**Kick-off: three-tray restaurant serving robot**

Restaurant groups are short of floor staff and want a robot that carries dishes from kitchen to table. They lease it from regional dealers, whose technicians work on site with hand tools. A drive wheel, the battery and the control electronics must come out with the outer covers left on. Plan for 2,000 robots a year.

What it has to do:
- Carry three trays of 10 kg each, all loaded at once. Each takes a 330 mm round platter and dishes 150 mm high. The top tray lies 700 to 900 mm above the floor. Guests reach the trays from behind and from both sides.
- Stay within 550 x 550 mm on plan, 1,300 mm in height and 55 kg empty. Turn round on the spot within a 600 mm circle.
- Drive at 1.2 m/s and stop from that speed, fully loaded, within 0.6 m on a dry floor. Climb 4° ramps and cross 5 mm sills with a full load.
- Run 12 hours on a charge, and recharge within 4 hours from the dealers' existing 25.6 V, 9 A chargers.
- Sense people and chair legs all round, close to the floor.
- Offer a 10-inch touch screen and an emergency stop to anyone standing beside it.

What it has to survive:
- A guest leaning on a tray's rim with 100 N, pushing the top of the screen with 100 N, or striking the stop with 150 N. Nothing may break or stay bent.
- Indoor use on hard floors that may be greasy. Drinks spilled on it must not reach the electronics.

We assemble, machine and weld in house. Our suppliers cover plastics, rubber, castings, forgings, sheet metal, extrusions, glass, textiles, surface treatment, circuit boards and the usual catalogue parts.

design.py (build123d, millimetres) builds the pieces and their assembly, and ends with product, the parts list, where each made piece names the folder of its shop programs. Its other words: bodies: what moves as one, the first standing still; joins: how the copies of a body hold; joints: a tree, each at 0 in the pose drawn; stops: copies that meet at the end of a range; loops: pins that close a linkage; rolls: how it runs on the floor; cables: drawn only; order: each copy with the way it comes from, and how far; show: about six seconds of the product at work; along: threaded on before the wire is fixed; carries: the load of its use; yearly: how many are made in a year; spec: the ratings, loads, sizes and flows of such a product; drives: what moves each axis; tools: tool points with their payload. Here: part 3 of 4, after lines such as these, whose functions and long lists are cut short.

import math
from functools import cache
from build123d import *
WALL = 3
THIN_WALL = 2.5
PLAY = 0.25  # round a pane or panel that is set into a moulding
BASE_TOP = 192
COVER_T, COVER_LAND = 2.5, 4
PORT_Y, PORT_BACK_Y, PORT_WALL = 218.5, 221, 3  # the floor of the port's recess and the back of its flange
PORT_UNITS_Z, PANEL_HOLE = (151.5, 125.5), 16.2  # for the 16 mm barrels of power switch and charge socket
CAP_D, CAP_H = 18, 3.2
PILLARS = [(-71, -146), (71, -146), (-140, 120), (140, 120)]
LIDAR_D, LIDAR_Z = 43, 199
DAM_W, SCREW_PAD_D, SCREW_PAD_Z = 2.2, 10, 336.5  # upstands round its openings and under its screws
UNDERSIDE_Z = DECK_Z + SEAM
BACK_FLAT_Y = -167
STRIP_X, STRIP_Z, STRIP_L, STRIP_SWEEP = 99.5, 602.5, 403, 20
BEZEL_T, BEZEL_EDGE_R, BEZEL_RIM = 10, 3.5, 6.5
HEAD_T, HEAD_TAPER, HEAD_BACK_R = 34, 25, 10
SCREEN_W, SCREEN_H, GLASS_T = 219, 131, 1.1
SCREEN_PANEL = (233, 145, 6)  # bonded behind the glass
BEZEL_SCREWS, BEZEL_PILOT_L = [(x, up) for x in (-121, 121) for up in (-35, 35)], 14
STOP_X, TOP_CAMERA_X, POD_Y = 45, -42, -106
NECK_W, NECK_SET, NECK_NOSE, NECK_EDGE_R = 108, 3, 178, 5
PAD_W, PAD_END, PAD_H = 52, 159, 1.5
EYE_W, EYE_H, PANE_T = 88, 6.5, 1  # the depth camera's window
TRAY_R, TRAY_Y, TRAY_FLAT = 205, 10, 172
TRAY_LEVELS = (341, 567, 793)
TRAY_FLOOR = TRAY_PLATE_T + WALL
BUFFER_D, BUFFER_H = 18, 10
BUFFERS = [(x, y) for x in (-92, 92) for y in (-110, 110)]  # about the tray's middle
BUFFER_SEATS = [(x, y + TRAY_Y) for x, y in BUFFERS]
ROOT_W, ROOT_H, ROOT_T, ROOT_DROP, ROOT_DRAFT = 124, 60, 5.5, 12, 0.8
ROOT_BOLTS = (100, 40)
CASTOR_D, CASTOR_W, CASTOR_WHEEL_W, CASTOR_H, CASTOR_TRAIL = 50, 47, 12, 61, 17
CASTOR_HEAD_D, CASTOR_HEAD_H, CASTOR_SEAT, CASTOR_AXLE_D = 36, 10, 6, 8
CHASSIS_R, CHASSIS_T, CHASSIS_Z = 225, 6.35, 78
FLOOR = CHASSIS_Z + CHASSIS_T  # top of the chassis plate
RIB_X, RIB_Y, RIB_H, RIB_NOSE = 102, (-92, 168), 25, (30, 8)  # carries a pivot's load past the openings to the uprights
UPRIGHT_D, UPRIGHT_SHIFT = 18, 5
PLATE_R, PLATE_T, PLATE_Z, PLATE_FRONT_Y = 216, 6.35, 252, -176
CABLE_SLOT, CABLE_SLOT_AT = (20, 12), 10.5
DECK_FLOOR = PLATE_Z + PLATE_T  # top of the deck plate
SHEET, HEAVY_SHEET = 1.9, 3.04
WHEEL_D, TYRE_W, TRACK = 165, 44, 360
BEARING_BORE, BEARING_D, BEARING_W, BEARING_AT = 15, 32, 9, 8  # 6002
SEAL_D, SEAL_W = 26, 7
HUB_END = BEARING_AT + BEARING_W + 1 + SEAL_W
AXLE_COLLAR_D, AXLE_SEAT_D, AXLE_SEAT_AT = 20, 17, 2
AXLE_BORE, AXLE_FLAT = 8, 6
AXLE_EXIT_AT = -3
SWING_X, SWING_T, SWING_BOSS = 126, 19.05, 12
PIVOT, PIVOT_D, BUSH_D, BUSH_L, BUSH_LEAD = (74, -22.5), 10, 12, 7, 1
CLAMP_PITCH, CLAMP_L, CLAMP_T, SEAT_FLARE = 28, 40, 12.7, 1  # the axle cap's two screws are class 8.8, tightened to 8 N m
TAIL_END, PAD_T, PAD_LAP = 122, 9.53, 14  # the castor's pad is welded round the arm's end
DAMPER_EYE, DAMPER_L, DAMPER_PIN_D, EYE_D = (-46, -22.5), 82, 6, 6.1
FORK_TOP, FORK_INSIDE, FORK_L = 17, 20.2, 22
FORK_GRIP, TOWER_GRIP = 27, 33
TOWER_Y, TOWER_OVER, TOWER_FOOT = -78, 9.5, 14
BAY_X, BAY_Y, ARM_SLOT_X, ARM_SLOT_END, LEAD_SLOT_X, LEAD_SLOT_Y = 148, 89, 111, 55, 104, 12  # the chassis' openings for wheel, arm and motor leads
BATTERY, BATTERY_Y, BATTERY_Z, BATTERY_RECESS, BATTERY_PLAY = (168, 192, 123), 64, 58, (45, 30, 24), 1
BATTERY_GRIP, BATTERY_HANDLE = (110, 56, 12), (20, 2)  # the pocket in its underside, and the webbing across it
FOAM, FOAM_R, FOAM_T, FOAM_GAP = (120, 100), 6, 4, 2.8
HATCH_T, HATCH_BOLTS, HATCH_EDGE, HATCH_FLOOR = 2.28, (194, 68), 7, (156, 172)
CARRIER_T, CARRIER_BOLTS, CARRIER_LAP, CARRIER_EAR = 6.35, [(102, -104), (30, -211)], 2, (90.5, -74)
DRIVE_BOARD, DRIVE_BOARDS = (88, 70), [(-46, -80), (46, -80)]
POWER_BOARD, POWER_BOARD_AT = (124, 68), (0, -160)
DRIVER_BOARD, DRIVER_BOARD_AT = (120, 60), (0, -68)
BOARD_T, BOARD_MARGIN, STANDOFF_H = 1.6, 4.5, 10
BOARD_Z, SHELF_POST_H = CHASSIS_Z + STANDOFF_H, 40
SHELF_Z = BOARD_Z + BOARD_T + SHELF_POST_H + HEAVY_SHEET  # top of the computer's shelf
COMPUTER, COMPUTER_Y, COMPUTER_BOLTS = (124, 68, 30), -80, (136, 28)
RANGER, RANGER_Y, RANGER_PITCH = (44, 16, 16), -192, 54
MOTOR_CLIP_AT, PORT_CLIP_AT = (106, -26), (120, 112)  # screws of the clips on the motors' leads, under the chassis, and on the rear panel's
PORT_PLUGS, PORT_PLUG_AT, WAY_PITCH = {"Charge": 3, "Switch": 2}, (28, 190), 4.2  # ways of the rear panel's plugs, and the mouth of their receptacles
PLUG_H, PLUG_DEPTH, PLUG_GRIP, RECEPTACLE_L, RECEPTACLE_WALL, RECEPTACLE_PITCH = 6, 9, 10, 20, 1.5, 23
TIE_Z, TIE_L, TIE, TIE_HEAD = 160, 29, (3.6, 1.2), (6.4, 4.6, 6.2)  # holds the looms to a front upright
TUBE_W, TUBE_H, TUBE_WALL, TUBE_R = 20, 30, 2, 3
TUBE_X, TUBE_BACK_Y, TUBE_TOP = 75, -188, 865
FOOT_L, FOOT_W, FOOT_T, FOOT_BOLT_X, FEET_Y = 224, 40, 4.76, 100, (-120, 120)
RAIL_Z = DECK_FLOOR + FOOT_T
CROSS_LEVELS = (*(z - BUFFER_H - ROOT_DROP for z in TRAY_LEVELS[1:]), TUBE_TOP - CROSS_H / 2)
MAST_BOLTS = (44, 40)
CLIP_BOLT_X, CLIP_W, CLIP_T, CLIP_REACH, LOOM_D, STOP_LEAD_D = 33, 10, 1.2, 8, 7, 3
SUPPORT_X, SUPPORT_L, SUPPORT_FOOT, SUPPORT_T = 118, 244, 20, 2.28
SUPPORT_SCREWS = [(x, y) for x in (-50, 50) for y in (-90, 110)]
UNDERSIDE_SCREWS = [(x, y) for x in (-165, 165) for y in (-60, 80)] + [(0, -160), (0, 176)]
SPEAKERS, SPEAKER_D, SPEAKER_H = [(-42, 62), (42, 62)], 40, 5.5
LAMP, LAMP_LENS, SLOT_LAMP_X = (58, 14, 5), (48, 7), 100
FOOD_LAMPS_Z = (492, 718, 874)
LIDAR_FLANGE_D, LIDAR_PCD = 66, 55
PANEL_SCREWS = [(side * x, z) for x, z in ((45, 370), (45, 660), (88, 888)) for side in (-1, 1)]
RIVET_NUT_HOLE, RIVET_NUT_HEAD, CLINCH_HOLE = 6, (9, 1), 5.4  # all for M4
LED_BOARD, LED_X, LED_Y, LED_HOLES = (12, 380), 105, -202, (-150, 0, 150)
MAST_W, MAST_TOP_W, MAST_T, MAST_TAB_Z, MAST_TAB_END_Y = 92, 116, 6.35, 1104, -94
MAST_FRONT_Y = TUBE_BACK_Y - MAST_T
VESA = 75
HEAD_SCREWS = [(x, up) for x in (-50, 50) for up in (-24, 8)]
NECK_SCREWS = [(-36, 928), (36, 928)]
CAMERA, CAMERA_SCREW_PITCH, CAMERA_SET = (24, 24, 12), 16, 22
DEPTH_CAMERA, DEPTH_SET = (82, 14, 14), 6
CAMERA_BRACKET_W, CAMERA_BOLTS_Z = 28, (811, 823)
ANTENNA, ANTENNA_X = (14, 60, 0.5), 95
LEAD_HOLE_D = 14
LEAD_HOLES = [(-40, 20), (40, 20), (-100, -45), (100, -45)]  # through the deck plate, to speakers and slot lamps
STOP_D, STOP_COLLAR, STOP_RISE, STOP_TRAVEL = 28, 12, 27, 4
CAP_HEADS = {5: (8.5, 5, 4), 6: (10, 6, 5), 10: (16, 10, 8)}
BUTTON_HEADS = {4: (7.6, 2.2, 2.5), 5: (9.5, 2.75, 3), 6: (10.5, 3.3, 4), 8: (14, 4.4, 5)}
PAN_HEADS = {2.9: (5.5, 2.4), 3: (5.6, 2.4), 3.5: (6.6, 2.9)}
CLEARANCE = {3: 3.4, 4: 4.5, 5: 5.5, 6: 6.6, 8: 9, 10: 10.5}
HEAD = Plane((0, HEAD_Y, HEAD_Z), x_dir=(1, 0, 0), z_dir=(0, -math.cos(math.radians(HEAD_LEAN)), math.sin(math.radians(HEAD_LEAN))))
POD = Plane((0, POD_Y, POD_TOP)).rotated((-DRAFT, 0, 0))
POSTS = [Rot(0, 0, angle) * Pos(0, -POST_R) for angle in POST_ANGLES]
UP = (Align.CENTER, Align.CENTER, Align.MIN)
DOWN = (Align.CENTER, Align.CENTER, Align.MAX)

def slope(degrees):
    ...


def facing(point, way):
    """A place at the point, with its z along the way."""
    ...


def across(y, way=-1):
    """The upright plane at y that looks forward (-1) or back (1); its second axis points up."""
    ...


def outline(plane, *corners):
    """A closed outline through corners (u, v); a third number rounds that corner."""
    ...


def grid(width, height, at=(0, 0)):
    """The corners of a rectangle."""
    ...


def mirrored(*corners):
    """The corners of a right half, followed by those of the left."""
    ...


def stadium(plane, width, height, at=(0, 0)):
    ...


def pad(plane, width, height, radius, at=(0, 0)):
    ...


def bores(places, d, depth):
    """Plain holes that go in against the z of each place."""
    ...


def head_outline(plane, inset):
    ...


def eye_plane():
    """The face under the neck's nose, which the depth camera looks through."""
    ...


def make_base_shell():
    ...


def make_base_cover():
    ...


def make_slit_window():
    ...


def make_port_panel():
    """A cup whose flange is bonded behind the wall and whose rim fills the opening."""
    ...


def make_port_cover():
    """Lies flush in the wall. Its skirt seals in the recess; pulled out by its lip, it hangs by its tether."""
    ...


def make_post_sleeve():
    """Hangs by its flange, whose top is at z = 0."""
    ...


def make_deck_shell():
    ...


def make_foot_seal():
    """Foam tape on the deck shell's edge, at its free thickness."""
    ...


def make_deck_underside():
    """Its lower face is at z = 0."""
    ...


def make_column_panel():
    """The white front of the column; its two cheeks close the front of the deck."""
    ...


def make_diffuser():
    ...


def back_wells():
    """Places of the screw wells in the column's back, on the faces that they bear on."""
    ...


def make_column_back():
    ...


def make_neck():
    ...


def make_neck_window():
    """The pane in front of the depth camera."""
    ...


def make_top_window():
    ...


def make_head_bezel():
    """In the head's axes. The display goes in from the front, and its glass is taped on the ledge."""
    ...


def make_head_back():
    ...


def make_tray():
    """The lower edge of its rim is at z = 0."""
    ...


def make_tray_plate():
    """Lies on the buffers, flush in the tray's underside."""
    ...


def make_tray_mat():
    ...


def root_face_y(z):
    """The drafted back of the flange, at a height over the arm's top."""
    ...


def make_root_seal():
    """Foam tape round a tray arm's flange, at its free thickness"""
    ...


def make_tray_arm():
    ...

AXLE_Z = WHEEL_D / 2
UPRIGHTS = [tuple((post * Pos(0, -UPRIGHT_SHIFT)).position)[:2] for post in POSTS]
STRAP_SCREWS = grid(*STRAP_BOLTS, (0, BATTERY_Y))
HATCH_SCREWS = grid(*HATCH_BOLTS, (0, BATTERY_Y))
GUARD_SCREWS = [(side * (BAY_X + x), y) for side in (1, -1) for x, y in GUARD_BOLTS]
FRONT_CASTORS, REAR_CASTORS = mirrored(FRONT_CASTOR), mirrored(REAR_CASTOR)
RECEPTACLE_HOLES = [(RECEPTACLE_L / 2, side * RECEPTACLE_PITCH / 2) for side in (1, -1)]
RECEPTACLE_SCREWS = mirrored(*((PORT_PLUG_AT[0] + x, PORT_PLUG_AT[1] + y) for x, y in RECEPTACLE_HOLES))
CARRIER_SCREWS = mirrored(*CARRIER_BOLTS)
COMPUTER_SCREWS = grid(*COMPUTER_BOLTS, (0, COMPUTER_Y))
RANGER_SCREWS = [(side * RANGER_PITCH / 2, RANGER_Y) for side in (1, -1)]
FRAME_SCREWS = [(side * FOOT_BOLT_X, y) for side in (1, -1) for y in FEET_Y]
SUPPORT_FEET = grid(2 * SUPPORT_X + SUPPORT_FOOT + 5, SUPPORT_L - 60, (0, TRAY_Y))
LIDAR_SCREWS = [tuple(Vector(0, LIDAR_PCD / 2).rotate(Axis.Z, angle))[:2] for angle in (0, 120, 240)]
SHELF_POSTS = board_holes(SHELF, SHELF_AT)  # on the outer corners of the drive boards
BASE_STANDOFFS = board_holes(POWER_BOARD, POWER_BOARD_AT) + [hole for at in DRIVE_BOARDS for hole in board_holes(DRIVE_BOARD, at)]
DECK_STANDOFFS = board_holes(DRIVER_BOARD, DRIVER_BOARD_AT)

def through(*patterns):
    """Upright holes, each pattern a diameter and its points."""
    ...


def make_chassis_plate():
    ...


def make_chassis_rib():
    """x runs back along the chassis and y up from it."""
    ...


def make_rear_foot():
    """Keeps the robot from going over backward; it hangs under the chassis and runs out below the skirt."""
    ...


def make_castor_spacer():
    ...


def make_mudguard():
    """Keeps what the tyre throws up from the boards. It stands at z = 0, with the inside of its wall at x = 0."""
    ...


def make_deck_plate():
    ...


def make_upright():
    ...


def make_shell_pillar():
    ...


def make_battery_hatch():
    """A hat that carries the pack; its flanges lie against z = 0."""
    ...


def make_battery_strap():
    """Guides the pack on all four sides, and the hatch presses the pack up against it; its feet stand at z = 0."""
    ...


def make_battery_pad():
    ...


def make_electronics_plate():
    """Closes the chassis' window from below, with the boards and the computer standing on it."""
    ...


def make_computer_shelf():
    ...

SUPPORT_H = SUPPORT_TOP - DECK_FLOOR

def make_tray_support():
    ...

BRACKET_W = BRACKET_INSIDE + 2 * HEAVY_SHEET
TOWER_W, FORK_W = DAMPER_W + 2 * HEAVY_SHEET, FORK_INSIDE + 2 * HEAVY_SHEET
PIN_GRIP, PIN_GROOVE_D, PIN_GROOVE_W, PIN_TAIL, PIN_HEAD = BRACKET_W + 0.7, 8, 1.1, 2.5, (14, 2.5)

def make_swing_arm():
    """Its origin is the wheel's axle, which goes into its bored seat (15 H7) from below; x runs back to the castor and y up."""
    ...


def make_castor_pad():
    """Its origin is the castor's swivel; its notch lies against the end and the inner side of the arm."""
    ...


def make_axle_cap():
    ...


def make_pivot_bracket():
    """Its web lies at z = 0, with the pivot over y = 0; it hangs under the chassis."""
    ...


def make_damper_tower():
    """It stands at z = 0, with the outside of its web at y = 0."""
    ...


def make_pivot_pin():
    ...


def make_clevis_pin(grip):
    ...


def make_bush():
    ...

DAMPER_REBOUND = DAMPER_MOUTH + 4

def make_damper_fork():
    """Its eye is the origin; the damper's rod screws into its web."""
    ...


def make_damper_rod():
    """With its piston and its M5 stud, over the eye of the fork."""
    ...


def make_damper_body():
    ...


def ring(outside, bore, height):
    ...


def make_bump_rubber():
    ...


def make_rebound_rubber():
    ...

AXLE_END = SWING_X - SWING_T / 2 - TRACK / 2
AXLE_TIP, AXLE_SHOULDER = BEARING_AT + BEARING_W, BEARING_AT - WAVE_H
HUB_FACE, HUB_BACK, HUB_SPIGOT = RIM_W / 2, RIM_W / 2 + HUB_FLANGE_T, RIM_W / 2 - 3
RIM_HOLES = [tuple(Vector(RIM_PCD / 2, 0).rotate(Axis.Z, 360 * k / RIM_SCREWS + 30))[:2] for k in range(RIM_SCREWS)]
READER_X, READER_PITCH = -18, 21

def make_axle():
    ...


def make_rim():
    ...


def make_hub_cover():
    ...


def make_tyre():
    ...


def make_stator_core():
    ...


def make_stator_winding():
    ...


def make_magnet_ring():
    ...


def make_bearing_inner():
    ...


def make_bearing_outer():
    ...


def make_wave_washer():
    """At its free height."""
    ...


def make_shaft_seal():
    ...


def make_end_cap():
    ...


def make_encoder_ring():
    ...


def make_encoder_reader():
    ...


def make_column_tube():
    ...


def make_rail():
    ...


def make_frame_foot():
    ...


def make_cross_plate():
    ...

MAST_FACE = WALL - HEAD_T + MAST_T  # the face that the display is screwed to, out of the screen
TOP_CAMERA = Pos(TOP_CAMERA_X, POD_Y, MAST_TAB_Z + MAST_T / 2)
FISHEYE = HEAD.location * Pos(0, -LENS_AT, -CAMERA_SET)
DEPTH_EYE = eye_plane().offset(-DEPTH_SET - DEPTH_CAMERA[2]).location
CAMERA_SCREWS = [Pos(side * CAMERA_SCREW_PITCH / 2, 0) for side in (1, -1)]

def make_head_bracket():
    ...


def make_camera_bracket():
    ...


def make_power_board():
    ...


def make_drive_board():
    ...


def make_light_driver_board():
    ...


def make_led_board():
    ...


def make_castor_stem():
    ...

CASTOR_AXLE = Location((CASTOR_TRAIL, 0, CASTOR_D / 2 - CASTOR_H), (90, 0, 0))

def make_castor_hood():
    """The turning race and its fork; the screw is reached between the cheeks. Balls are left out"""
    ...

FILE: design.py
def make_castor_wheel():
    """Its axis is z, from the castor's middle outward; its ball bearing is left out"""
    inner, outer, r, bore = CASTOR_W / 2 - CASTOR_WHEEL_W, CASTOR_W / 2, CASTOR_D / 2, CASTOR_AXLE_D / 2 + 0.05
    with BuildPart() as wheel:
        revolve(outline(Plane.XZ, (bore, inner), (r, inner, 3), (r, outer, 3), (r - 8, outer), (r - 8, outer - 1.5), (12, outer - 1.5), (12, outer), (0, outer), (0, outer - 2.4), (bore, outer - 2.4)), Axis.Z)
    return wheel.part


def socket(plane, width, height, depth):
    """A keyed socket that stands out from a face."""
    with BuildPart() as part:
        extrude(outline(plane, (-width / 2, -height / 2), (width / 2, -height / 2), (width / 2, height / 2 - 2), (width / 2 - 2, height / 2), (-width / 2, height / 2)), depth)
        extrude(pad(plane.offset(depth), width - 4, height - 3, 0.5), -2, mode=Mode.SUBTRACT)
    return part.part


BATTERY_PORT = Vector((BATTERY[0] - BATTERY_RECESS[0]) / 2, BATTERY_RECESS[1] - BATTERY[1] / 2, BATTERY[2] - BATTERY_RECESS[2] / 2)
BATTERY_SOCKETS = {"power": (-6, 24, 13, 8), "gauge": (14, 10, 8, 8)}  # x from the middle of the recess, width, height and depth
COMPUTER_FRONT = {"right drive": -53.5, "supply": -42, "ranger": 0, "left drive": 53.5}  # x of the sockets in its front
COMPUTER_SIDES = {"head": (-1, -8), "lidar": (-1, -24), "battery": (1, 8), "speakers": (1, -24)}  # side and y
DISPLAY_BOX, DISPLAY_SOCKETS, DISPLAY_TOP_SOCKET = (96, 92), {"loom": -22, "depth": -36, "fisheye": 0}, -20
SOCKET_H = 2.5


def make_battery():
    with BuildPart() as pack:
        Box(*BATTERY, align=UP)
        fillet(pack.edges(), 4)
        with Locations(BATTERY_PORT):  # the plugs lie within the pack's outline
            Box(*BATTERY_RECESS, align=(Align.CENTER, Align.MAX, Align.CENTER), mode=Mode.SUBTRACT)
        add([socket(Plane(BATTERY_PORT + (x, 0, 0), x_dir=(1, 0, 0), z_dir=(0, -1, 0)), *size) for x, *size in BATTERY_SOCKETS.values()])
        extrude(pad(Plane.XY, *BATTERY_GRIP[:2], 10), BATTERY_GRIP[2], mode=Mode.SUBTRACT)
        extrude(pad(Plane.YZ, *BATTERY_HANDLE, 0.5, (0, BATTERY_HANDLE[1] / 2 + 1)), BATTERY_GRIP[0] / 2, both=True)
    return pack.part


def make_computer():
    length, width, height = COMPUTER
    with BuildPart() as computer:
        extrude(pad(Plane.XY, COMPUTER_BOLTS[0] + 10, COMPUTER_BOLTS[1] + 12, 3), 2)
        extrude(pad(Plane.XY, length, width, 3), height)
        with Locations((0, 0, height)), GridLocations(8, 0, 14, 1):  # cooling fins
            Box(5, width, 8, align=DOWN, mode=Mode.SUBTRACT)
        add([socket(Plane((side * length / 2, y, height / 2), x_dir=(0, 1, 0), z_dir=(side, 0, 0)), 13, 10, SOCKET_H) for side, y in COMPUTER_SIDES.values()])
        add([socket(Plane((x, -width / 2, height / 2), x_dir=(1, 0, 0), z_dir=(0, -1, 0)), 10, 9, SOCKET_H) for x in COMPUTER_FRONT.values()])
        add(through((CLEARANCE[3], grid(*COMPUTER_BOLTS))), mode=Mode.SUBTRACT)
    return computer.part


def make_ranger():
    with BuildPart() as ranger:
        extrude(pad(Plane.XY, RANGER_PITCH + 9, 10, 2), 2)
        Box(*RANGER, align=UP)
        add(bores([facing((x, -RANGER[1] / 2, RANGER[2] / 2), (0, -1, 0)) for x in (-8, 8)], 8, 1), mode=Mode.SUBTRACT)
        add(socket(Plane((0, RANGER[1] / 2, RANGER[2] / 2), x_dir=(1, 0, 0), z_dir=(0, 1, 0)), 12, 8, SOCKET_H))
        add(through((CLEARANCE[3], [(x, 0) for x, y in RANGER_SCREWS])), mode=Mode.SUBTRACT)
    return ranger.part


def make_lidar():
    """It hangs by its flange, whose underside is at z = 0."""
    r, low, flange = LIDAR_D / 2, LIDAR_Z - DECK_FLOOR, LIDAR_FLANGE_D / 2
    with BuildPart() as lidar:
        revolve(outline(Plane.XZ, (0, low), (r - 1, low, 4), (r, low + 30), (r, 0), (flange, 0), (flange, 2), (r, 2), (r, 18, 2), (0, 18)), Axis.Z)
        add(socket(Plane.XY.offset(18), 12, 8, SOCKET_H))
        add(through((CLEARANCE[3], LIDAR_SCREWS)), mode=Mode.SUBTRACT)
    return lidar.part


def make_camera():
    reach = CAMERA_SET - NECK_SET + PAD_H
    with BuildPart() as camera:
        extrude(pad(Plane.XY, *CAMERA[:2], 2), CAMERA[2])
        revolve(outline(Plane.XZ, (0, 0), (6, 0), (6, reach - 0.5), (4, reach - 0.5), (3.5, reach - 1.2), (2, reach - 0.3), (0, reach)), Axis.Z)
        add(socket(Plane((0, CAMERA[1] / 2, CAMERA[2] / 2), x_dir=(1, 0, 0), z_dir=(0, 1, 0)), 10, 7, SOCKET_H))
        add(bores([place * Rot(180, 0, 0) for place in CAMERA_SCREWS], 3, 5), mode=Mode.SUBTRACT)
    return camera.part


def make_depth_camera():
    with BuildPart() as camera:
        extrude(pad(Plane.XY, *DEPTH_CAMERA[:2], 3), DEPTH_CAMERA[2])
        add(bores([Pos(x, 0, DEPTH_CAMERA[2]) for x in (-28, -6, 28)], 7, 0.8), mode=Mode.SUBTRACT)
        add(socket(Plane((-30, 0, 0), x_dir=(1, 0, 0), z_dir=(0, 0, -1)), 10, 7, SOCKET_H))
        add(bores([place * Rot(180, 0, 0) for place in CAMERA_SCREWS], 3, 5), mode=Mode.SUBTRACT)
    return camera.part


def make_display():
    """In the head's axes: the lit face, the panel behind the glass, and the case of its board."""
    panel = -GLASS_T
    with BuildPart() as display:
        extrude(pad(Plane.XY, SCREEN_W, SCREEN_H, 0.5), panel)
        extrude(pad(Plane.XY.offset(panel), *SCREEN_PANEL[:2], 2), -SCREEN_PANEL[2])
        extrude(pad(Plane.XY.offset(panel), *DISPLAY_BOX, 4), MAST_FACE - panel)
        add([socket(Plane((x, -DISPLAY_BOX[1] / 2, MAST_FACE + 7), x_dir=(1, 0, 0), z_dir=(0, -1, 0)), 12, 9, SOCKET_H) for x in DISPLAY_SOCKETS.values()])
        add(socket(Plane((DISPLAY_TOP_SOCKET, DISPLAY_BOX[1] / 2, MAST_FACE + 7), x_dir=(1, 0, 0), z_dir=(0, 1, 0)), 12, 9, SOCKET_H))
        add(bores([facing((x, y, MAST_FACE), (0, 0, -1)) for x, y in grid(VESA, VESA)], 4, 8), mode=Mode.SUBTRACT)
    return display.part


def make_touch_glass():
    """The dark border of the glass; its clear middle is drawn as the display's face"""
    with BuildPart() as glass:
        extrude(head_outline(Plane.XY, BEZEL_RIM + PLAY + 0.1), -GLASS_T)
        extrude(pad(Plane.XY, SCREEN_W, SCREEN_H, 0.5), -GLASS_T, mode=Mode.SUBTRACT)
    return glass.part


def make_antenna():
    with BuildPart() as film:
        extrude(pad(Plane.XY, *ANTENNA[:2], 1), ANTENNA[2])
    return film.part


def make_lamp():
    with BuildPart() as lamp:
        extrude(pad(Plane.XY, *LAMP[:2], 2), -LAMP[2])
        extrude(stadium(Plane.XY, *LAMP_LENS), THIN_WALL)
    return lamp.part


def make_speaker():
    r = SPEAKER_D / 2
    with BuildPart() as speaker:
        revolve(outline(Plane.XZ, (0, -2), (r - 14, -2.4), (r - 2.6, -0.7), (r - 2.6, 0), (r, 0), (r, -1.2), (r - 3.3, -3.5), (8.5, -3.5), (8.5, -SPEAKER_H), (0, -SPEAKER_H)), Axis.Z)
    return speaker.part


def make_buffer():
    with BuildPart() as buffer:
        r = BUFFER_D / 2
        revolve(outline(Plane.XZ, (0, -7), (2, -7), (2, 0), (r, 0), (r, 1.5), (r - 1.5, BUFFER_H / 2, 4), (r, BUFFER_H - 1.5), (r, BUFFER_H), (2, BUFFER_H), (2, BUFFER_H - 4.5), (0, BUFFER_H - 4.5)), Axis.Z)
    return buffer.part


def make_stop_body():
    with BuildPart() as body:
        revolve(outline(Plane.XZ, (0, -28), (8, -28), (8, 0), (STOP_D / 2 - 1, 0), (STOP_D / 2 - 1, STOP_COLLAR, 1), (10.1, STOP_COLLAR), (10.1, 4), (0, 4)), Axis.Z)
        with Locations((0, 0, -28)), GridLocations(7, 8, 2, 2):  # tabs of the two contacts
            Box(2.8, 0.5, 6, align=DOWN)
    return body.part


def make_stop_head():
    skirt = STOP_COLLAR + STOP_TRAVEL
    with BuildPart() as head:
        revolve(outline(Plane.XZ, (0, 4 + STOP_TRAVEL), (10, 4 + STOP_TRAVEL), (10, skirt), (STOP_D / 2, skirt), (STOP_D / 2, STOP_RISE - 1, 2), (0, STOP_RISE)), Axis.Z)
        with Locations((0, 0, skirt)), PolarLocations(STOP_D / 2 + 1.4, 12):  # flutes, to twist it free
            Cylinder(2, STOP_RISE, align=UP, mode=Mode.SUBTRACT)
    return head.part


def make_switch_body():
    with BuildPart() as body:
        revolve(outline(Plane.XZ, (0, -20), (8, -20), (8, 0), (9, 0), (9, 0.8), (7.5, 1.5), (6.1, 1.5), (6.1, -5), (0, -5)), Axis.Z)
        with Locations((0, 0, -20)), GridLocations(7, 0, 2, 1):
            Box(2.8, 0.5, 5, align=DOWN)
    return body.part


def make_switch_button():
    with BuildPart() as button:
        revolve(outline(Plane.XZ, (0, -3), (6, -3), (6, 1.5, 0.5), (0, 1.5)), Axis.Z)
    return button.part


def make_charge_socket():
    with BuildPart() as body:
        revolve(outline(Plane.XZ, (0, -12), (8, -12), (8, 0), (9.5, 0), (9.5, 1.5), (8, 1.5), (8, 7), (6.4, 7), (6.4, -2), (0, -2)), Axis.Z)
        with Locations((0, 0, -5)), PolarLocations(3.6, 5, 126):
            Cylinder(1, 20)
        with Locations((0, 6.4, 2)):  # key
            Box(1.6, 1.6, 8)
    return body.part


PLUG_Z = RECEPTACLE_WALL + PLUG_H / 2


def plug_section(ways, grow, x):
    """Keyed by one cut corner."""
    half, low, high = ways * WAY_PITCH / 2 + grow, RECEPTACLE_WALL - grow, RECEPTACLE_WALL + PLUG_H + grow
    return outline(Plane.YZ.offset(x), (-half, low), (half, low), (half, high - 1.5), (half - 1.5, high), (-half, high))


def make_receptacle(ways):
    """It stands on z = 0, with its mouth at x = 0 and a window for the plug's latch."""
    with BuildPart() as receptacle:
        extrude(pad(Plane.XY, 9, RECEPTACLE_PITCH + 8, 3, (RECEPTACLE_L / 2, 0)), 2)
        extrude(plug_section(ways, RECEPTACLE_WALL, 0), RECEPTACLE_L)
        extrude(plug_section(ways, 0.1, 0), PLUG_DEPTH, mode=Mode.SUBTRACT)
        with Locations((3, 0, PLUG_Z)):
            Box(4, 3.4, PLUG_H, align=(Align.MIN, Align.CENTER, Align.MIN), mode=Mode.SUBTRACT)
        add(through((CLEARANCE[3], RECEPTACLE_HOLES)), mode=Mode.SUBTRACT)
    return receptacle.part


def make_port_plug(ways):
    """As it sits in its receptacle; the latch is a springy tongue with a barb, pressed down by its outer end."""
    top = RECEPTACLE_WALL + PLUG_H
    with BuildPart() as plug:
        extrude(plug_section(ways, 0, -PLUG_GRIP), PLUG_GRIP + PLUG_DEPTH)
        with Locations((-PLUG_GRIP, 0, top)):
            Box(PLUG_GRIP + 7, 4, 2.2, align=(Align.MIN, Align.CENTER, Align.MAX), mode=Mode.SUBTRACT)
        tongue = [(7, top - 0.9), (7, top), (5.5, top), (3.1, top + 0.6), (3.1, top), (-2, top), (-3, top + 1.5), (-6, top + 1.5), (-6, top - 0.9)]
        extrude(outline(Plane.XZ, *tongue), 1.5, both=True)
    return plug.part


def make_screw_cap():
    hollow, high = BUTTON_HEADS[4][0] / 2 + PLAY, BUTTON_HEADS[4][1] + PLAY
    with BuildPart() as cap:
        revolve(outline(Plane.XZ, (hollow, 0), (CAP_D / 2, 0), (CAP_D / 2 - 2, CAP_H, 3), (0, CAP_H), (0, high), (hollow, high)), Axis.Z)
    return cap.part


# ---------------------------------------------------------------- fasteners


def key_socket(top, key, depth):
    with BuildPart() as hexagon:
        with BuildSketch(Plane.XY.offset(top)):
            RegularPolygon(key / 2, 6, major_radius=False)
        extrude(amount=-depth)
    return hexagon.part


def shank(d, length):
    return [(0, -length), (0.38 * d, -length), (d / 2, 0.12 * d - length)]


@cache
def make_cap_screw(d, length):
    wide, high, key = CAP_HEADS[d]
    with BuildPart() as screw:
        revolve(outline(Plane.XZ, *shank(d, length), (d / 2, 0), (wide / 2, 0), (wide / 2, high - 0.5), (wide / 2 - 0.5, high), (0, high)), Axis.Z)
        add(key_socket(high, key, 0.55 * high), mode=Mode.SUBTRACT)
    return screw.part


@cache
def make_button_screw(d, length):
    wide, high, key = BUTTON_HEADS[d]
    with BuildPart() as screw:
        revolve(outline(Plane.XZ, *shank(d, length), (d / 2, 0), (wide / 2, 0), (wide / 2, 0.2 * high), (0.37 * wide, 0.75 * high, 0.3 * d), (0.22 * wide, high), (0, high)), Axis.Z)
        add(key_socket(high, key, 0.6 * high), mode=Mode.SUBTRACT)
    return screw.part


@cache
def make_flat_screw(length):
    with BuildPart() as screw:
        revolve(outline(Plane.XZ, *shank(4, length), (2, -2.48), (4.48, 0), (0, 0)), Axis.Z)
        add(key_socket(0, 2.5, 1.8), mode=Mode.SUBTRACT)
    return screw.part


@cache
def make_pan_screw(d, length):
    """M3 with a flat tip; the other sizes are pointed and cut their own thread."""
    wide, high = PAN_HEADS[d]
    tip = shank(d, length) if d == 3 else [(0, -length), (0.1 * d, -length), (d / 2, 0.8 * d - length)]
    with BuildPart() as screw:
        revolve(outline(Plane.XZ, *tip, (d / 2, 0), (wide / 2, 0), (wide / 2, high, 0.5 * high), (0, high)), Axis.Z)
        with Locations((0, 0, high)), PolarLocations(0, 2, 0, 180):
            Box(0.45 * wide, 0.7, 1.3, align=DOWN, mode=Mode.SUBTRACT)
    return screw.part


@cache
def make_nut(d, key, high):
    with BuildPart() as nut:
        add(key_socket(high, key, high))
        Hole(d / 2)
    return nut.part


def make_rivet_nut():
    """As it is sold, with the underside of its head at z = 0; the collar that it gets in setting is left out"""
    (head_d, head_h), r = RIVET_NUT_HEAD, RIVET_NUT_HOLE / 2 - 0.05
    with BuildPart() as nut:
        revolve(outline(Plane.XZ, (2, -10), (r - 0.4, -10), (r, -9.6), (r, 0), (head_d / 2, 0), (head_d / 2, head_h), (2.35, head_h), (2.35, -5.5), (2, -5.5)), Axis.Z)
    return nut.part


def make_clinch_nut():
    with BuildPart() as nut:
        Cylinder(7.9 / 2, 2, align=UP)
        Cylinder(CLINCH_HOLE / 2, 0.9, align=DOWN)
        Cylinder(2, 6, mode=Mode.SUBTRACT)
    return nut.part


def make_cable_bush(width, length):
    """Lines a hole or slot in the deck plate and snaps in by two barbs; its flange lies on z = 0."""

    def rim(z, grow):
        with BuildSketch(Plane.XY.offset(z)) as sketch:
            if length > width:
                SlotOverall(length + 2 * grow, width + 2 * grow)
            else:
                Circle(width / 2 + grow)
        return sketch.sketch

    catch, tip, barb = -PLATE_T - 0.1, -PLATE_T - 2, length / 2 + 0.5
    with BuildPart() as bush:
        extrude(rim(0, 1.5), 1)
        extrude(rim(0, -0.1), tip)
        extrude(outline(Plane.XZ, *mirrored((barb, catch), (barb - 0.9, tip))), 1, both=True)
        extrude(rim(1, -0.9), tip - 1, mode=Mode.SUBTRACT)
    return bush.part


def make_axle_bush():
    with BuildPart() as bush:
        Cylinder(AXLE_BORE / 2 + 0.8, 1, align=UP)
        Cylinder(AXLE_BORE / 2 - 0.05, 6.5, align=DOWN)
        Cylinder(AXLE_BORE / 2 - 0.55, 15, mode=Mode.SUBTRACT)
    return bush.part


def make_cable_clip(d):
    """A P-clip; its screw is the origin, and the cable runs along y on its -x side."""
    middle, legs, end = (-CLIP_REACH - d / 2, CLIP_T + d / 2), 2 * CLIP_T + 0.2, CLIP_W / 2
    with BuildPart() as clip:
        with BuildSketch(Plane.XZ):
            with Locations(middle):
                Circle(d / 2 + CLIP_T)
            with Locations((middle[0], 0)):
                Rectangle(end - middle[0], legs, align=(Align.MIN, Align.MIN))
            with Locations((middle[0], CLIP_T)):
                Rectangle(end - middle[0], legs - 2 * CLIP_T, align=(Align.MIN, Align.MIN), mode=Mode.SUBTRACT)
            with Locations(middle):
                Circle(d / 2, mode=Mode.SUBTRACT)
        extrude(amount=CLIP_W / 2, both=True)
        fillet(clip.edges().filter_by(Axis.Z).group_by(Axis.X)[-1], 0.4 * CLIP_W)
        add(through((4.4, [(0, 0)])), mode=Mode.SUBTRACT)
    return clip.part


def make_cable_tie():
    """Round an upright at the origin and the looms on its +y side, with its tail cut off."""
    (width, thickness), at = TIE, (0, (TIE_L - UPRIGHT_D) / 2)
    with BuildPart() as tie:
        extrude(stadium(Plane.XY, UPRIGHT_D + 2 * thickness, TIE_L + 2 * thickness, at), width / 2, both=True)
        with Locations((0, TIE_L - UPRIGHT_D / 2)):
            Box(*TIE_HEAD, align=(Align.CENTER, Align.MIN, Align.CENTER))
        extrude(stadium(Plane.XY, UPRIGHT_D, TIE_L, at), width, both=True, mode=Mode.SUBTRACT)
    return tie.part


def make_standoff(height):
    with BuildPart() as standoff:
        add(key_socket(height, 5.5, height))
        Cylinder(1.5, 6, align=DOWN)
        add(bores([Pos(0, 0, height)], 3, 6), mode=Mode.SUBTRACT)
    return standoff.part


def make_e_clip(groove, outside, thickness):
    with BuildPart() as clip:
        add(ring(outside, groove, thickness))
        extrude(outline(Plane.XY, (0, -0.42 * groove), (0.3 * outside, -0.42 * groove), (outside, -groove), (outside, groove), (0.3 * outside, 0.42 * groove), (0, 0.42 * groove)), thickness, mode=Mode.SUBTRACT)
    return clip.part


# ---------------------------------------------------------------- where everything goes

SIDES = {"left": 1, "right": -1}
FLIP = Rot(180, 0, 0)
WHEELS = [Plane((side * TRACK / 2, 0, AXLE_Z), x_dir=(0, side, 0), z_dir=(side, 0, 0)).location for side in SIDES.values()]
HUB_SIDES = [wheel * way for wheel in WHEELS for way in (Pos(), FLIP)]  # outer, inner
AXLE_MOUTHS = [facing((AXLE_COLLAR_D / 2, 0, AXLE_EXIT_AT), (1, 0, 0)), facing((0, 0, AXLE_END), (0, 0, -1))]
SWINGS = [Pos(side * SWING_X, 0, AXLE_Z) for side in SIDES.values()]
PIVOTS = [swing * Pos(0, *PIVOT) for swing in SWINGS]
DAMPERS = [swing * Pos(0, *DAMPER_EYE) for swing in SWINGS]
OUTWARD = [Rot(0, 90 * side, 0) * Rot(0, 0, 90 + 90 * side) for side in SIDES.values()]  # z outward, x up
PIVOT_PINS = [pivot * way * Pos(0, 0, BRACKET_W / 2) for pivot, way in zip(PIVOTS, OUTWARD[::-1])]  # from inside, since the wheel stands outside
FORK_PINS = [damper * way * Pos(0, 0, FORK_W / 2) for damper, way in zip(DAMPERS, OUTWARD)]
TOWER_PINS = [damper * Pos(0, 0, DAMPER_L) * way * Pos(0, 0, TOWER_W / 2) for damper, way in zip(DAMPERS, OUTWARD)]
PADS = [Pos(x, y, CASTOR_H + PAD_T / 2) * Rot(0, 90 - 90 * side, 0) for side, (x, y) in zip(SIDES.values(), REAR_CASTORS)]
SWIVELS = [Pos(x, y, CASTOR_H) * Rot(0, 0, 90) for x, y in FRONT_CASTORS + REAR_CASTORS]
ROLLERS = [swivel * CASTOR_AXLE * way for swivel in SWIVELS for way in (Pos(), FLIP)]
LED_BOARDS = [across(LED_Y).location * Pos(side * LED_X, STRIP_Z) for side in SIDES.values()]
SWITCH, CHARGE_SOCKET = (across(PORT_Y, 1).location * Pos(0, z) for z in PORT_UNITS_Z)
RECEPTACLES = {name: Pos(side * PORT_PLUG_AT[0], PORT_PLUG_AT[1], FLOOR) * Rot(0, 0, 90 - 90 * side) for name, side in zip(PORT_PLUGS, SIDES.values())}
STOP = POD.location * Pos(STOP_X, 0)
CAMERAS = [FISHEYE, TOP_CAMERA * Rot(0, 0, 180)]
UNDERSIDE_TOP = UNDERSIDE_Z + THIN_WALL
LAMPS = [Pos(side * SLOT_LAMP_X, 0, UNDERSIDE_TOP) * Rot(180, 0, 90) for side in SIDES.values()] + [across(BACK_FLAT_Y - WALL, 1).location * Pos(0, z) for z in FOOD_LAMPS_Z]
TRAYS = [Pos(0, TRAY_Y, z) for z in TRAY_LEVELS]
ROOT_SCREWS = [across(root_face_y(z - ROOT_DROP) + 5 * slope(ROOT_DRAFT), 1).location * Pos(x, height + z) for height in CROSS_LEVELS[:2] for x, z in grid(*ROOT_BOLTS)]
NUT_H, WELD_NUT_H, WASHER_T = 2.5, 8, 0.8

CLIPS = {d: [across(TUBE_BACK_Y).location * Pos(side * CLIP_BOLT_X, z) * Rot(0, 0, 90 - 90 * side) for z in CROSS_LEVELS[:2]] for d, side in ((LOOM_D, -1), (STOP_LEAD_D, 1))}
MOTOR_CLIPS = [Pos(side * MOTOR_CLIP_AT[0], MOTOR_CLIP_AT[1], CHASSIS_Z) * Rot(0, 0, 90 - 90 * side) * FLIP for side in SIDES.values()]
CHARGE_CLIP, SWITCH_CLIP = (Pos(side * PORT_CLIP_AT[0], PORT_CLIP_AT[1], FLOOR) * Rot(0, 0, 90 - 90 * side) for side in SIDES.values())
LOOM_CLIPS, LEAD_CLIPS = [*CLIPS[LOOM_D], *MOTOR_CLIPS, CHARGE_CLIP], [*CLIPS[STOP_LEAD_D], SWITCH_CLIP]
CLIP_SEATS = [place * Pos(0, 0, 2 * CLIP_T + 0.2) for place in (*CLIPS[LOOM_D], *CLIPS[STOP_LEAD_D], *MOTOR_CLIPS, CHARGE_CLIP, SWITCH_CLIP)]
RANGER_SEAT = Pos(0, RANGER_Y, SHELF_Z - HEAVY_SHEET) * Rot(0, 180, 0)
BOARD_SCREWS = [point for point in BASE_STANDOFFS if point not in SHELF_POSTS]


def level(z, points, way=1):
    """Places at one height that look up (1) or down (-1)."""
    return [Pos(x, y, z) * (Pos() if way > 0 else FLIP) for x, y in points]


if __name__ == "__main__":
    pillar, upright, sleeve, diffuser = make_shell_pillar(), make_upright(), make_post_sleeve(), make_diffuser()
    swing_arm, axle_cap, pivot_bracket, tower, pivot_pin = make_swing_arm(), make_axle_cap(), make_pivot_bracket(), make_damper_tower(), make_pivot_pin()
    damper_body, damper_rod, damper_fork, chassis_rib = make_damper_body(), make_damper_rod(), make_damper_fork(), make_chassis_rib()
    bush, fork_pin, tower_pin = make_bush(), make_clevis_pin(FORK_GRIP), make_clevis_pin(TOWER_GRIP)
    bump_rubber, rebound_rubber, large_clip, small_clip = make_bump_rubber(), make_rebound_rubber(), make_e_clip(PIN_GROOVE_D, 16, 1), make_e_clip(5, 11, 0.7)
    axle, rim, hub_cover, tyre = make_axle(), make_rim(), make_hub_cover(), make_tyre()
    stator_core, stator_winding, magnet_ring = make_stator_core(), make_stator_winding(), make_magnet_ring()
    bearing_inner, bearing_outer, shaft_seal, end_cap = make_bearing_inner(), make_bearing_outer(), make_shaft_seal(), make_end_cap()
    encoder_ring, encoder_reader, wave_washer, mudguard = make_encoder_ring(), make_encoder_reader(), make_wave_washer(), make_mudguard()
    castor_stem, castor_hood, castor_wheel, castor_pad, castor_spacer = make_castor_stem(), make_castor_hood(), make_castor_wheel(), make_castor_pad(), make_castor_spacer()
    column_tube, rail, frame_foot, cross_plate = make_column_tube(), make_rail(), make_frame_foot(), make_cross_plate()
    tray, tray_plate, mat, tray_arm, root_seal, buffer = make_tray(), make_tray_plate(), make_tray_mat(), make_tray_arm(), make_root_seal(), make_buffer()
    drive_board, led_board, standoff, screw_cap = make_drive_board(), make_led_board(), make_standoff(STANDOFF_H), make_screw_cap()
    shelf_post, rivet_nut, clinch_nut, washer = make_standoff(SHELF_POST_H), make_rivet_nut(), make_clinch_nut(), ring(9, 4.3, WASHER_T)
    axle_bush, loom_bush, lead_bush = make_axle_bush(), make_cable_bush(*CABLE_SLOT[::-1]), make_cable_bush(LEAD_HOLE_D, LEAD_HOLE_D)
    loom_clip, lead_clip, cable_tie = make_cable_clip(LOOM_D), make_cable_clip(STOP_LEAD_D), make_cable_tie()
    camera, lamp, speaker, antenna, panel_nut = make_camera(), make_lamp(), make_speaker(), make_antenna(), make_nut(16, 19, NUT_H)

    assembly = Compound(children=[
        Pos(0, 0, CHASSIS_Z) * make_chassis_plate(),  # Chassis plate-1
        *[Pos(side * RIB_X, 0, FLOOR) * Plane.YZ.location * chassis_rib for side in SIDES.values()],  # Chassis rib
        *[Pos(side * SWING_X, TOWER_Y, FLOOR) * tower for side in SIDES.values()],  # Damper tower
        *[Pos(side * SWING_X, PIVOT[0], CHASSIS_Z) * FLIP * pivot_bracket for side in SIDES.values()],  # Pivot bracket
        Pos() * make_rear_foot(),  # Rear foot-1
        *[swing * Plane.YZ.location * swing_arm for swing in SWINGS],  # Swing arm
        *[place * castor_pad for place in PADS],  # Castor pad
        *[pivot * Rot(0, turn, 0) * Pos(0, 0, SWING_T / 2) * bush for pivot in PIVOTS for turn in (90, -90)],  # Pivot bush
        *[place * pivot_pin for place in PIVOT_PINS],  # Pivot pin
        *[place * Pos(0, 0, -PIN_GRIP - 1.05) * large_clip for place in PIVOT_PINS],  # Pivot clip
        *[place * damper_body for place in DAMPERS],  # Damper body
        *[place * damper_rod for place in DAMPERS],  # Damper rod
        *[place * Pos(0, 0, FORK_TOP) * bump_rubber for place in DAMPERS],  # Bump rubber
        *[place * Pos(0, 0, DAMPER_REBOUND) * rebound_rubber for place in DAMPERS],  # Rebound rubber
        *[place * damper_fork for place in DAMPERS],  # Damper fork
        *[place * Pos(0, 0, FORK_TOP - HEAVY_SHEET) * FLIP * make_nut(5, 8, NUT_H) for place in DAMPERS],  # Rod nut
        *[place * fork_pin for place in FORK_PINS],  # Fork pin
        *[place * tower_pin for place in TOWER_PINS],  # Tower pin
        *[place * Pos(0, 0, -grip - 0.72) * Rot(0, 0, turn) * small_clip for grip, turn, places in ((FORK_GRIP, 0, FORK_PINS), (TOWER_GRIP, 180, TOWER_PINS)) for place in places],  # Damper clip
        *[swing * FLIP * Pos(0, 0, AXLE_FLAT) * axle_cap for swing in SWINGS],  # Axle cap
        *[swing * FLIP * Pos(0, side * CLAMP_PITCH / 2, AXLE_FLAT + CLAMP_T) * make_cap_screw(6, 25) for swing in SWINGS for side in (1, -1)],  # Clamp screw
        *[wheel * axle for wheel in WHEELS],  # Axle
        *[wheel * place * axle_bush for wheel in WHEELS for place in AXLE_MOUTHS],  # Axle cable bush
        *[wheel * stator_core for wheel in WHEELS],  # Stator core
        *[wheel * stator_winding for wheel in WHEELS],  # Stator winding
        *[wheel * Pos(READER_X, 0, AXLE_SEAT_AT) * FLIP * encoder_reader for wheel in WHEELS],  # Encoder reader
        *[wheel * Pos(READER_X, side * READER_PITCH / 2) * FLIP * make_pan_screw(3, 6) for wheel in WHEELS for side in (1, -1)],  # Reader screw
        *[wheel * rim for wheel in WHEELS],  # Rim
        *[wheel * magnet_ring for wheel in WHEELS],  # Magnet ring
        *[wheel * tyre for wheel in WHEELS],  # Tyre
        *[place * hub_cover for place in HUB_SIDES],  # Hub cover
        *[place * Pos(0, 0, BEARING_AT) * bearing_inner for place in HUB_SIDES],  # Bearing inner ring
        *[place * Pos(0, 0, BEARING_AT) * bearing_outer for place in HUB_SIDES],  # Bearing outer ring
        *[wheel * Pos(0, 0, AXLE_SHOULDER) * wave_washer for wheel in WHEELS],  # Wave washer
        *[place * Pos(0, 0, HUB_END - SEAL_W) * end_cap for place in HUB_SIDES[::2]],  # End cap
        *[place * Pos(0, 0, HUB_END - SEAL_W) * shaft_seal for place in HUB_SIDES[1::2]],  # Shaft seal
        *[wheel * Pos(0, 0, -BEARING_AT) * encoder_ring for wheel in WHEELS],  # Encoder ring
        *[place * Pos(x, y, HUB_BACK) * make_button_screw(4, 12) for place in HUB_SIDES for x, y in RIM_HOLES],  # Hub screw
        *[Pos(side * BAY_X, 0, FLOOR) * Rot(0, 0, 90 - 90 * side) * mudguard for side in SIDES.values()],  # Mudguard
        *[place * make_button_screw(4, 8) for place in level(FLOOR + THIN_WALL, GUARD_SCREWS)],  # Mudguard screw
        *[place * castor_stem for place in SWIVELS],  # Castor stem
        *[place * castor_hood for place in SWIVELS],  # Castor hood
        *[place * castor_wheel for place in ROLLERS],  # Castor wheel
        *[place * Rot(0, 0, 30) * make_nut(10, 17, WELD_NUT_H) for place in level(FLOOR, FRONT_CASTORS)],  # Castor nut
        *[place * castor_spacer for place in level(CASTOR_H, FRONT_CASTORS)],  # Castor spacer
        *[place * make_cap_screw(10, 40) for place in level(CASTOR_H - CASTOR_SEAT, FRONT_CASTORS, -1)],  # Castor screw
        *[place * make_cap_screw(10, 16) for place in level(CASTOR_H - CASTOR_SEAT, REAR_CASTORS, -1)],  # Rear castor screw
        Pos(0, 0, CHASSIS_Z - CARRIER_T) * make_electronics_plate(),  # Electronics plate-1
        *[place * make_button_screw(5, 12) for place in level(CHASSIS_Z - CARRIER_T, CARRIER_SCREWS, -1)],  # Plate screw
        *[place * standoff for place in level(CHASSIS_Z, BASE_STANDOFFS) + level(DECK_FLOOR, DECK_STANDOFFS)],  # Standoff
        Pos(*POWER_BOARD_AT, BOARD_Z) * make_power_board(),  # Power board-1
        *[place * drive_board for place in level(BOARD_Z, DRIVE_BOARDS)],  # Drive board
        Pos(*DRIVER_BOARD_AT, DECK_FLOOR + STANDOFF_H) * make_light_driver_board(),  # Light driver board-1
        *[Pos(0, 0, STANDOFF_H + BOARD_T) * place * make_pan_screw(3, 6) for place in level(CHASSIS_Z, BOARD_SCREWS) + level(DECK_FLOOR, DECK_STANDOFFS)],  # Board screw
        *[place * shelf_post for place in level(BOARD_Z + BOARD_T, SHELF_POSTS)],  # Shelf post
        Pos(0, 0, SHELF_Z - HEAVY_SHEET) * make_computer_shelf(),  # Computer shelf-1
        *[place * make_pan_screw(3, 8) for place in level(SHELF_Z, SHELF_POSTS)],  # Shelf screw
        Pos(0, COMPUTER_Y, SHELF_Z) * make_computer(),  # Computer-1
        RANGER_SEAT * make_ranger(),  # Range sensor-1
        *[place * make_pan_screw(3, 6) for place in level(SHELF_Z + 2, COMPUTER_SCREWS) + level(SHELF_Z - HEAVY_SHEET - 2, RANGER_SCREWS, -1)],  # Computer screw
        Pos(0, 0, FLOOR) * make_battery_strap(),  # Battery strap-1
        *[place * make_button_screw(4, 8) for place in level(FLOOR + SHEET, STRAP_SCREWS)],  # Strap screw
        Pos(0, BATTERY_Y, BATTERY_Z + BATTERY[2] + FOAM_GAP - FOAM_T) * make_battery_pad(),  # Battery pad-1
        Pos(0, BATTERY_Y, BATTERY_Z) * make_battery(),  # Battery-1
        Pos(0, 0, CHASSIS_Z) * make_battery_hatch(),  # Battery hatch-1
        *[place * make_button_screw(5, 8) for place in level(CHASSIS_Z - HATCH_T, HATCH_SCREWS, -1)],  # Hatch screw
        RECEPTACLES["Charge"] * make_receptacle(PORT_PLUGS["Charge"]),  # Charge receptacle-1
        RECEPTACLES["Charge"] * make_port_plug(PORT_PLUGS["Charge"]),  # Charge plug-1
        RECEPTACLES["Switch"] * make_receptacle(PORT_PLUGS["Switch"]),  # Switch receptacle-1
        RECEPTACLES["Switch"] * make_port_plug(PORT_PLUGS["Switch"]),  # Switch plug-1
        *[place * make_pan_screw(3, 6) for place in level(FLOOR + 2, RECEPTACLE_SCREWS)],  # Receptacle screw
        *[place * pillar for place in level(FLOOR, PILLARS)],  # Shell pillar
        *[place * make_button_screw(4, 16) for place in level(CHASSIS_Z, PILLARS, -1) + level(BASE_TOP, PILLARS)],  # Pillar screw
        *[place * upright for place in level(FLOOR, UPRIGHTS)],  # Upright
        *[place * make_button_screw(8, 20) for place in level(CHASSIS_Z, UPRIGHTS, -1) + level(DECK_FLOOR, UPRIGHTS)],  # Upright screw
        *[post * Pos(0, -UPRIGHT_SHIFT, TIE_Z) * cable_tie for post in POSTS[:2]],  # Cable tie
        Pos() * make_base_shell(),  # Base shell-1
        Pos(0, 0, BASE_TOP - COVER_T) * make_base_cover(),  # Base cover-1
        *[place * screw_cap for place in level(BASE_TOP, PILLARS)],  # Screw cap
        Pos() * make_slit_window(),  # Slit window-1
        Pos() * make_port_panel(),  # Port panel-1
        Pos() * make_port_cover(),  # Port cover-1
        SWITCH * make_switch_body(),  # Power switch-1
        SWITCH * make_switch_button(),  # Power button-1
        CHARGE_SOCKET * make_charge_socket(),  # Charge socket-1
        *[place * Pos(0, 0, -wall - NUT_H) * panel_nut for place, wall in ((SWITCH, THIN_WALL), (CHARGE_SOCKET, THIN_WALL), (STOP, WALL))],  # Panel nut
        *[post * Pos(0, 0, PLATE_Z) * sleeve for post in POSTS],  # Post sleeve
        Pos(0, 0, UNDERSIDE_Z) * make_deck_underside(),  # Deck underside-1
        *[place * speaker for place in level(UNDERSIDE_TOP, SPEAKERS, -1)],  # Speaker
        *[place * lamp for place in LAMPS],  # Lamp
        Pos(0, 0, PLATE_Z) * make_deck_plate(),  # Deck plate-1
        *[post * Pos(0, CABLE_SLOT_AT, DECK_FLOOR) * loom_bush for post in POSTS[:2]],  # Loom bush
        *[place * lead_bush for place in level(DECK_FLOOR, LEAD_HOLES)],  # Lead bush
        *[place * make_pan_screw(3.5, 16) for place in level(DECK_FLOOR, UNDERSIDE_SCREWS)],  # Underside screw
        Pos(0, 0, DECK_FLOOR) * make_lidar(),  # Lidar-1
        *[place * make_pan_screw(3, 6) for place in level(DECK_FLOOR + 2, LIDAR_SCREWS)],  # Lidar screw
        *[Pos(0, y, DECK_FLOOR) * frame_foot for y in FEET_Y],  # Frame foot
        *[across(TUBE_BACK_Y, 1).location * Pos(-side * TUBE_X, RAIL_Z + TUBE_H / 2) * rail for side in SIDES.values()],  # Rail
        *[Pos(side * TUBE_X, TUBE_BACK_Y - TUBE_H / 2, RAIL_Z) * column_tube for side in SIDES.values()],  # Column tube
        *[across(TUBE_BACK_Y, 1).location * Pos(0, z) * cross_plate for z in CROSS_LEVELS],  # Cross plate
        *[place * make_button_screw(6, 12) for place in level(RAIL_Z, FRAME_SCREWS)],  # Frame screw
        *[well * Pos(0, 0, -RIVET_NUT_HEAD[1]) * rivet_nut for well in back_wells()[len(PANEL_SCREWS) :]],  # Rivet nut
        *[place * loom_clip for place in LOOM_CLIPS],  # Loom clip
        *[place * lead_clip for place in LEAD_CLIPS],  # Lead clip
        *[place * washer for place in CLIP_SEATS],  # Clip washer
        *[place * Pos(0, 0, WASHER_T) * make_button_screw(4, 8) for place in CLIP_SEATS],  # Clip screw
        Pos(0, 0, DECK_FLOOR) * make_tray_support(),  # Tray support-1
        *[place * clinch_nut for place in level(DECK_FLOOR + SUPPORT_H - SUPPORT_T, SUPPORT_SCREWS + BUFFER_SEATS, -1)],  # Clinch nut
        *[place * make_button_screw(5, 8) for place in level(DECK_FLOOR + SUPPORT_T, SUPPORT_FEET)],  # Support screw
        Pos() * make_deck_shell(),  # Deck shell-1
        Pos() * make_foot_seal(),  # Foot seal-1
        *[place * make_button_screw(4, 10) for place in level(SCREW_PAD_Z, SUPPORT_SCREWS)],  # Deck screw
        Pos() * make_column_back(),  # Column back-1
        *[well * Pos(0, 0, THIN_WALL) * make_button_screw(4, 16) for well in back_wells()[len(PANEL_SCREWS) :]],  # Back screw
        *[place * led_board for place in LED_BOARDS],  # LED board
        *[place * Pos(0, y, BOARD_T) * make_pan_screw(2.9, 9.5) for place in LED_BOARDS for y in LED_HOLES],  # LED screw
        Pos() * make_column_panel(),  # Column panel-1
        *[place * diffuser for place in (Pos(), Pos(0, 0, 2 * STRIP_Z) * Rot(0, 180, 0))],  # Diffuser
        *[well * Pos(0, 0, THIN_WALL) * make_pan_screw(3.5, 13) for well in back_wells()[: len(PANEL_SCREWS)]],  # Panel screw
        Pos() * make_head_bracket(),  # Head bracket-1
        *[across(MAST_FRONT_Y).location * Pos(x, z) * make_cap_screw(5, 12) for x, z in grid(*MAST_BOLTS, (0, CROSS_LEVELS[2]))],  # Mast screw
        Pos() * make_camera_bracket(),  # Camera bracket-1
        *[across(MAST_FRONT_Y - SHEET).location * Pos(0, z) * make_button_screw(4, 8) for z in CAMERA_BOLTS_Z],  # Camera bracket screw
        *[place * camera for place in CAMERAS],  # Camera
        DEPTH_EYE * make_depth_camera(),  # Depth camera-1
        *[seat * place * Pos(0, 0, -SHEET) * FLIP * make_pan_screw(3, 6) for seat in (FISHEYE, DEPTH_EYE) for place in CAMERA_SCREWS],  # Camera screw
        *[TOP_CAMERA * place * Pos(0, 0, -MAST_T) * FLIP * make_pan_screw(3, 10) for place in CAMERA_SCREWS],  # Top camera screw
        Pos() * make_neck(),  # Neck-1
        eye_plane().offset(-THIN_WALL - PANE_T).location * make_neck_window(),  # Neck window-1
        *[facing((x, TUBE_BACK_Y, z), (0, 1, 0)) * make_pan_screw(3.5, 16) for x, z in NECK_SCREWS],  # Neck screw
        HEAD.location * make_head_bezel(),  # Head bezel-1
        HEAD.location * make_touch_glass(),  # Touch glass-1
        HEAD.location * make_display(),  # Display-1
        *[HEAD.location * Pos(x, up, MAST_FACE - MAST_T) * FLIP * make_flat_screw(12) for x, up in grid(VESA, VESA)],  # Display screw
        Pos() * make_head_back(),  # Head back-1
        *[HEAD.location * Pos(x, up, -HEAD_T) * FLIP * make_button_screw(4, 8) for x, up in HEAD_SCREWS],  # Head screw
        *[HEAD.location * Pos(x, up, -HEAD_T) * FLIP * make_pan_screw(3.5, 16) for x, up in BEZEL_SCREWS],  # Bezel screw
        POD.location * Pos(TOP_CAMERA_X, 0, -PANE_T) * make_top_window(),  # Top window-1
        *[HEAD.location * Pos(side * ANTENNA_X, 0, WALL - HEAD_T) * antenna for side in SIDES.values()],  # Antenna
        STOP * make_stop_body(),  # Stop switch-1
        STOP * make_stop_head(),  # Stop button-1
        *[Pos(0, 0, z - BUFFER_H) * tray_arm for z in TRAY_LEVELS[1:]],  # Tray arm
        *[Pos(0, 0, z - BUFFER_H) * root_seal for z in TRAY_LEVELS[1:]],  # Root seal
        *[place * make_button_screw(6, 12) for place in ROOT_SCREWS],  # Arm screw
        *[place * Pos(x, y, -BUFFER_H) * buffer for place in TRAYS for x, y in BUFFERS],  # Tray buffer
        *[place * tray_plate for place in TRAYS],  # Tray plate
        *[place * tray for place in TRAYS],  # Tray
        *[place * Pos(x, y, TRAY_FLOOR) * make_flat_screw(10) for place in TRAYS for x, y in BUFFERS],  # Tray screw

        *[place * Pos(0, 0, TRAY_FLOOR) * mat for place in TRAYS],  # Tray mat
    ])


# ---------------------------------------------------------------- the product


def some(name, first, last=None, step=1):
    """The names of a run of copies."""
    return [f"{name}-{number}" for number in range(first, (last or first) + 1, step)]


def xyz(place):
    return [round(value, 3) for value in (place.position if isinstance(place, Location) else Vector(place))]


def made(name, material, finish):
    return {name: {"folder": name.lower().replace(" ", "_"), "material": material, "finish": finish}}


def unit(name, material, finish, grams, *threads):
    return {"bought": name, "material": material, "finish": finish, "grams": grams, **({"threads": list(threads)} if threads else {})}


def thread(male, d, pitch, start, end, at=(0, 0)):
    return {"male": male, "d": d, "pitch": pitch, "from": [*at, start], "to": [*at, end]}


def put(names, way=(0, 0, 1), travel=30):
    return {"put": [names] if isinstance(names, str) else names, "from": xyz(way), "travel": travel}


def first(*names):
    return {"put": list(names)}


def group(name, *steps):
    return {"group": name, "steps": list(steps)}


ABOVE, BELOW, FRONT, REAR = (0, 0, 1), (0, 0, -1), (0, -1, 0), (0, 1, 0)
WHITE, BLACK, ZINC, FRAME = "white plastic", "black plastic", "zinc steel", "black paint"
STEEL, SHEET_STEEL = "mild steel S235", "galvanised steel DX51D"
MOTOR = "frameless outer-rotor hub motor 126 x 20, 24 V 150 W, 5 N m, Hall sensors and thermistor"
ENCODER = "magnetic ring encoder 40, 4096 lines, 5 V"
DAMPER = "oil damper 16 x 20 stroke, 0.7 N s/mm, with eye, M5 rod end and end rubbers"
CASTOR = "twin-wheel swivel castor 50, bolt hole for M10, soft polyurethane treads, ball bearings in wheels and swivel, 50 kg"
STOP_BUTTON = "emergency stop button 16 mm, 28 mm head, twist release, 2 NC"
POWER_BUTTON = "stainless latching power switch, 16 mm barrel, 3 A, sealed to IP67"
CONNECTOR = "keyed latching connector, {} ways at 4.2, 13 A: plug and screw-down receptacle"
DISPLAY = "touch display module 10.1 inch with cover glass, 12 V 8 W, Wi-Fi and 4G, VESA 75"
CAMERA_THREADS = [thread(False, 3, 0.5, 0, 5, (side * CAMERA_SCREW_PITCH / 2, 0)) for side in (1, -1)]
# Screws and studs that go into metal carry a nylon locking patch, which is left out
SCREWS = {
    "ISO4762 M10x40": ["Castor screw"], "ISO4762 M10x16": ["Rear castor screw"], "ISO4762 M6x25": ["Clamp screw"], "ISO4762 M5x12": ["Mast screw"],
    "ISO7380 M4x8": ["Strap screw", "Camera bracket screw", "Head screw", "Clip screw", "Mudguard screw"], "ISO7380 M4x10": ["Deck screw"], "ISO7380 M4x12": ["Hub screw"], "ISO7380 M4x16": ["Pillar screw", "Back screw"],
    "ISO7380 M5x8": ["Support screw", "Hatch screw"], "ISO7380 M5x12": ["Plate screw"], "ISO7380 M6x12": ["Arm screw", "Frame screw"], "ISO7380 M8x20": ["Upright screw"],
    "ISO7045 M3x6": ["Reader screw", "Board screw", "Computer screw", "Lidar screw", "Camera screw", "Receptacle screw"], "ISO7045 M3x8": ["Shelf screw"], "ISO7045 M3x10": ["Top camera screw"],
    "ISO10642 M4x10": ["Tray screw"], "ISO10642 M4x12": ["Display screw"],
    "TAPPING 2.9x9.5": ["LED screw"], "TAPPING 3.5x13": ["Panel screw"], "TAPPING 3.5x16": ["Underside screw", "Neck screw", "Bezel screw"],
    "ISO4035 M5": ["Rod nut"], "CLINCH M4": ["Clinch nut"], "ISO7089 M4": ["Clip washer"],
    "DIN6799 8": ["Pivot clip"], "DIN6799 5": ["Damper clip"], "BEARING 6002": ["Bearing inner ring", "Bearing outer ring"],
}

PIECES = {
    **made("Base shell", "ABS", WHITE), **made("Base cover", "ABS", "#aeb1b7 plastic"), **made("Slit window", "PC", "#14141a plastic"), **made("Port panel", "ABS", WHITE),
    **made("Post sleeve", "ABS", WHITE), **made("Deck shell", "ABS", WHITE), **made("Deck underside", "ABS", BLACK),
    **made("Column panel", "PC-ABS", WHITE), **made("Column back", "PC-ABS", BLACK), **made("Diffuser", "PC", "#d9d2ee plastic"),
    **made("Neck", "ABS", BLACK), **made("Neck window", "acrylic", "#14141a plastic"), **made("Top window", "acrylic", "clear"),
    **made("Head bezel", "PC-ABS", BLACK), **made("Head back", "PC-ABS", BLACK),
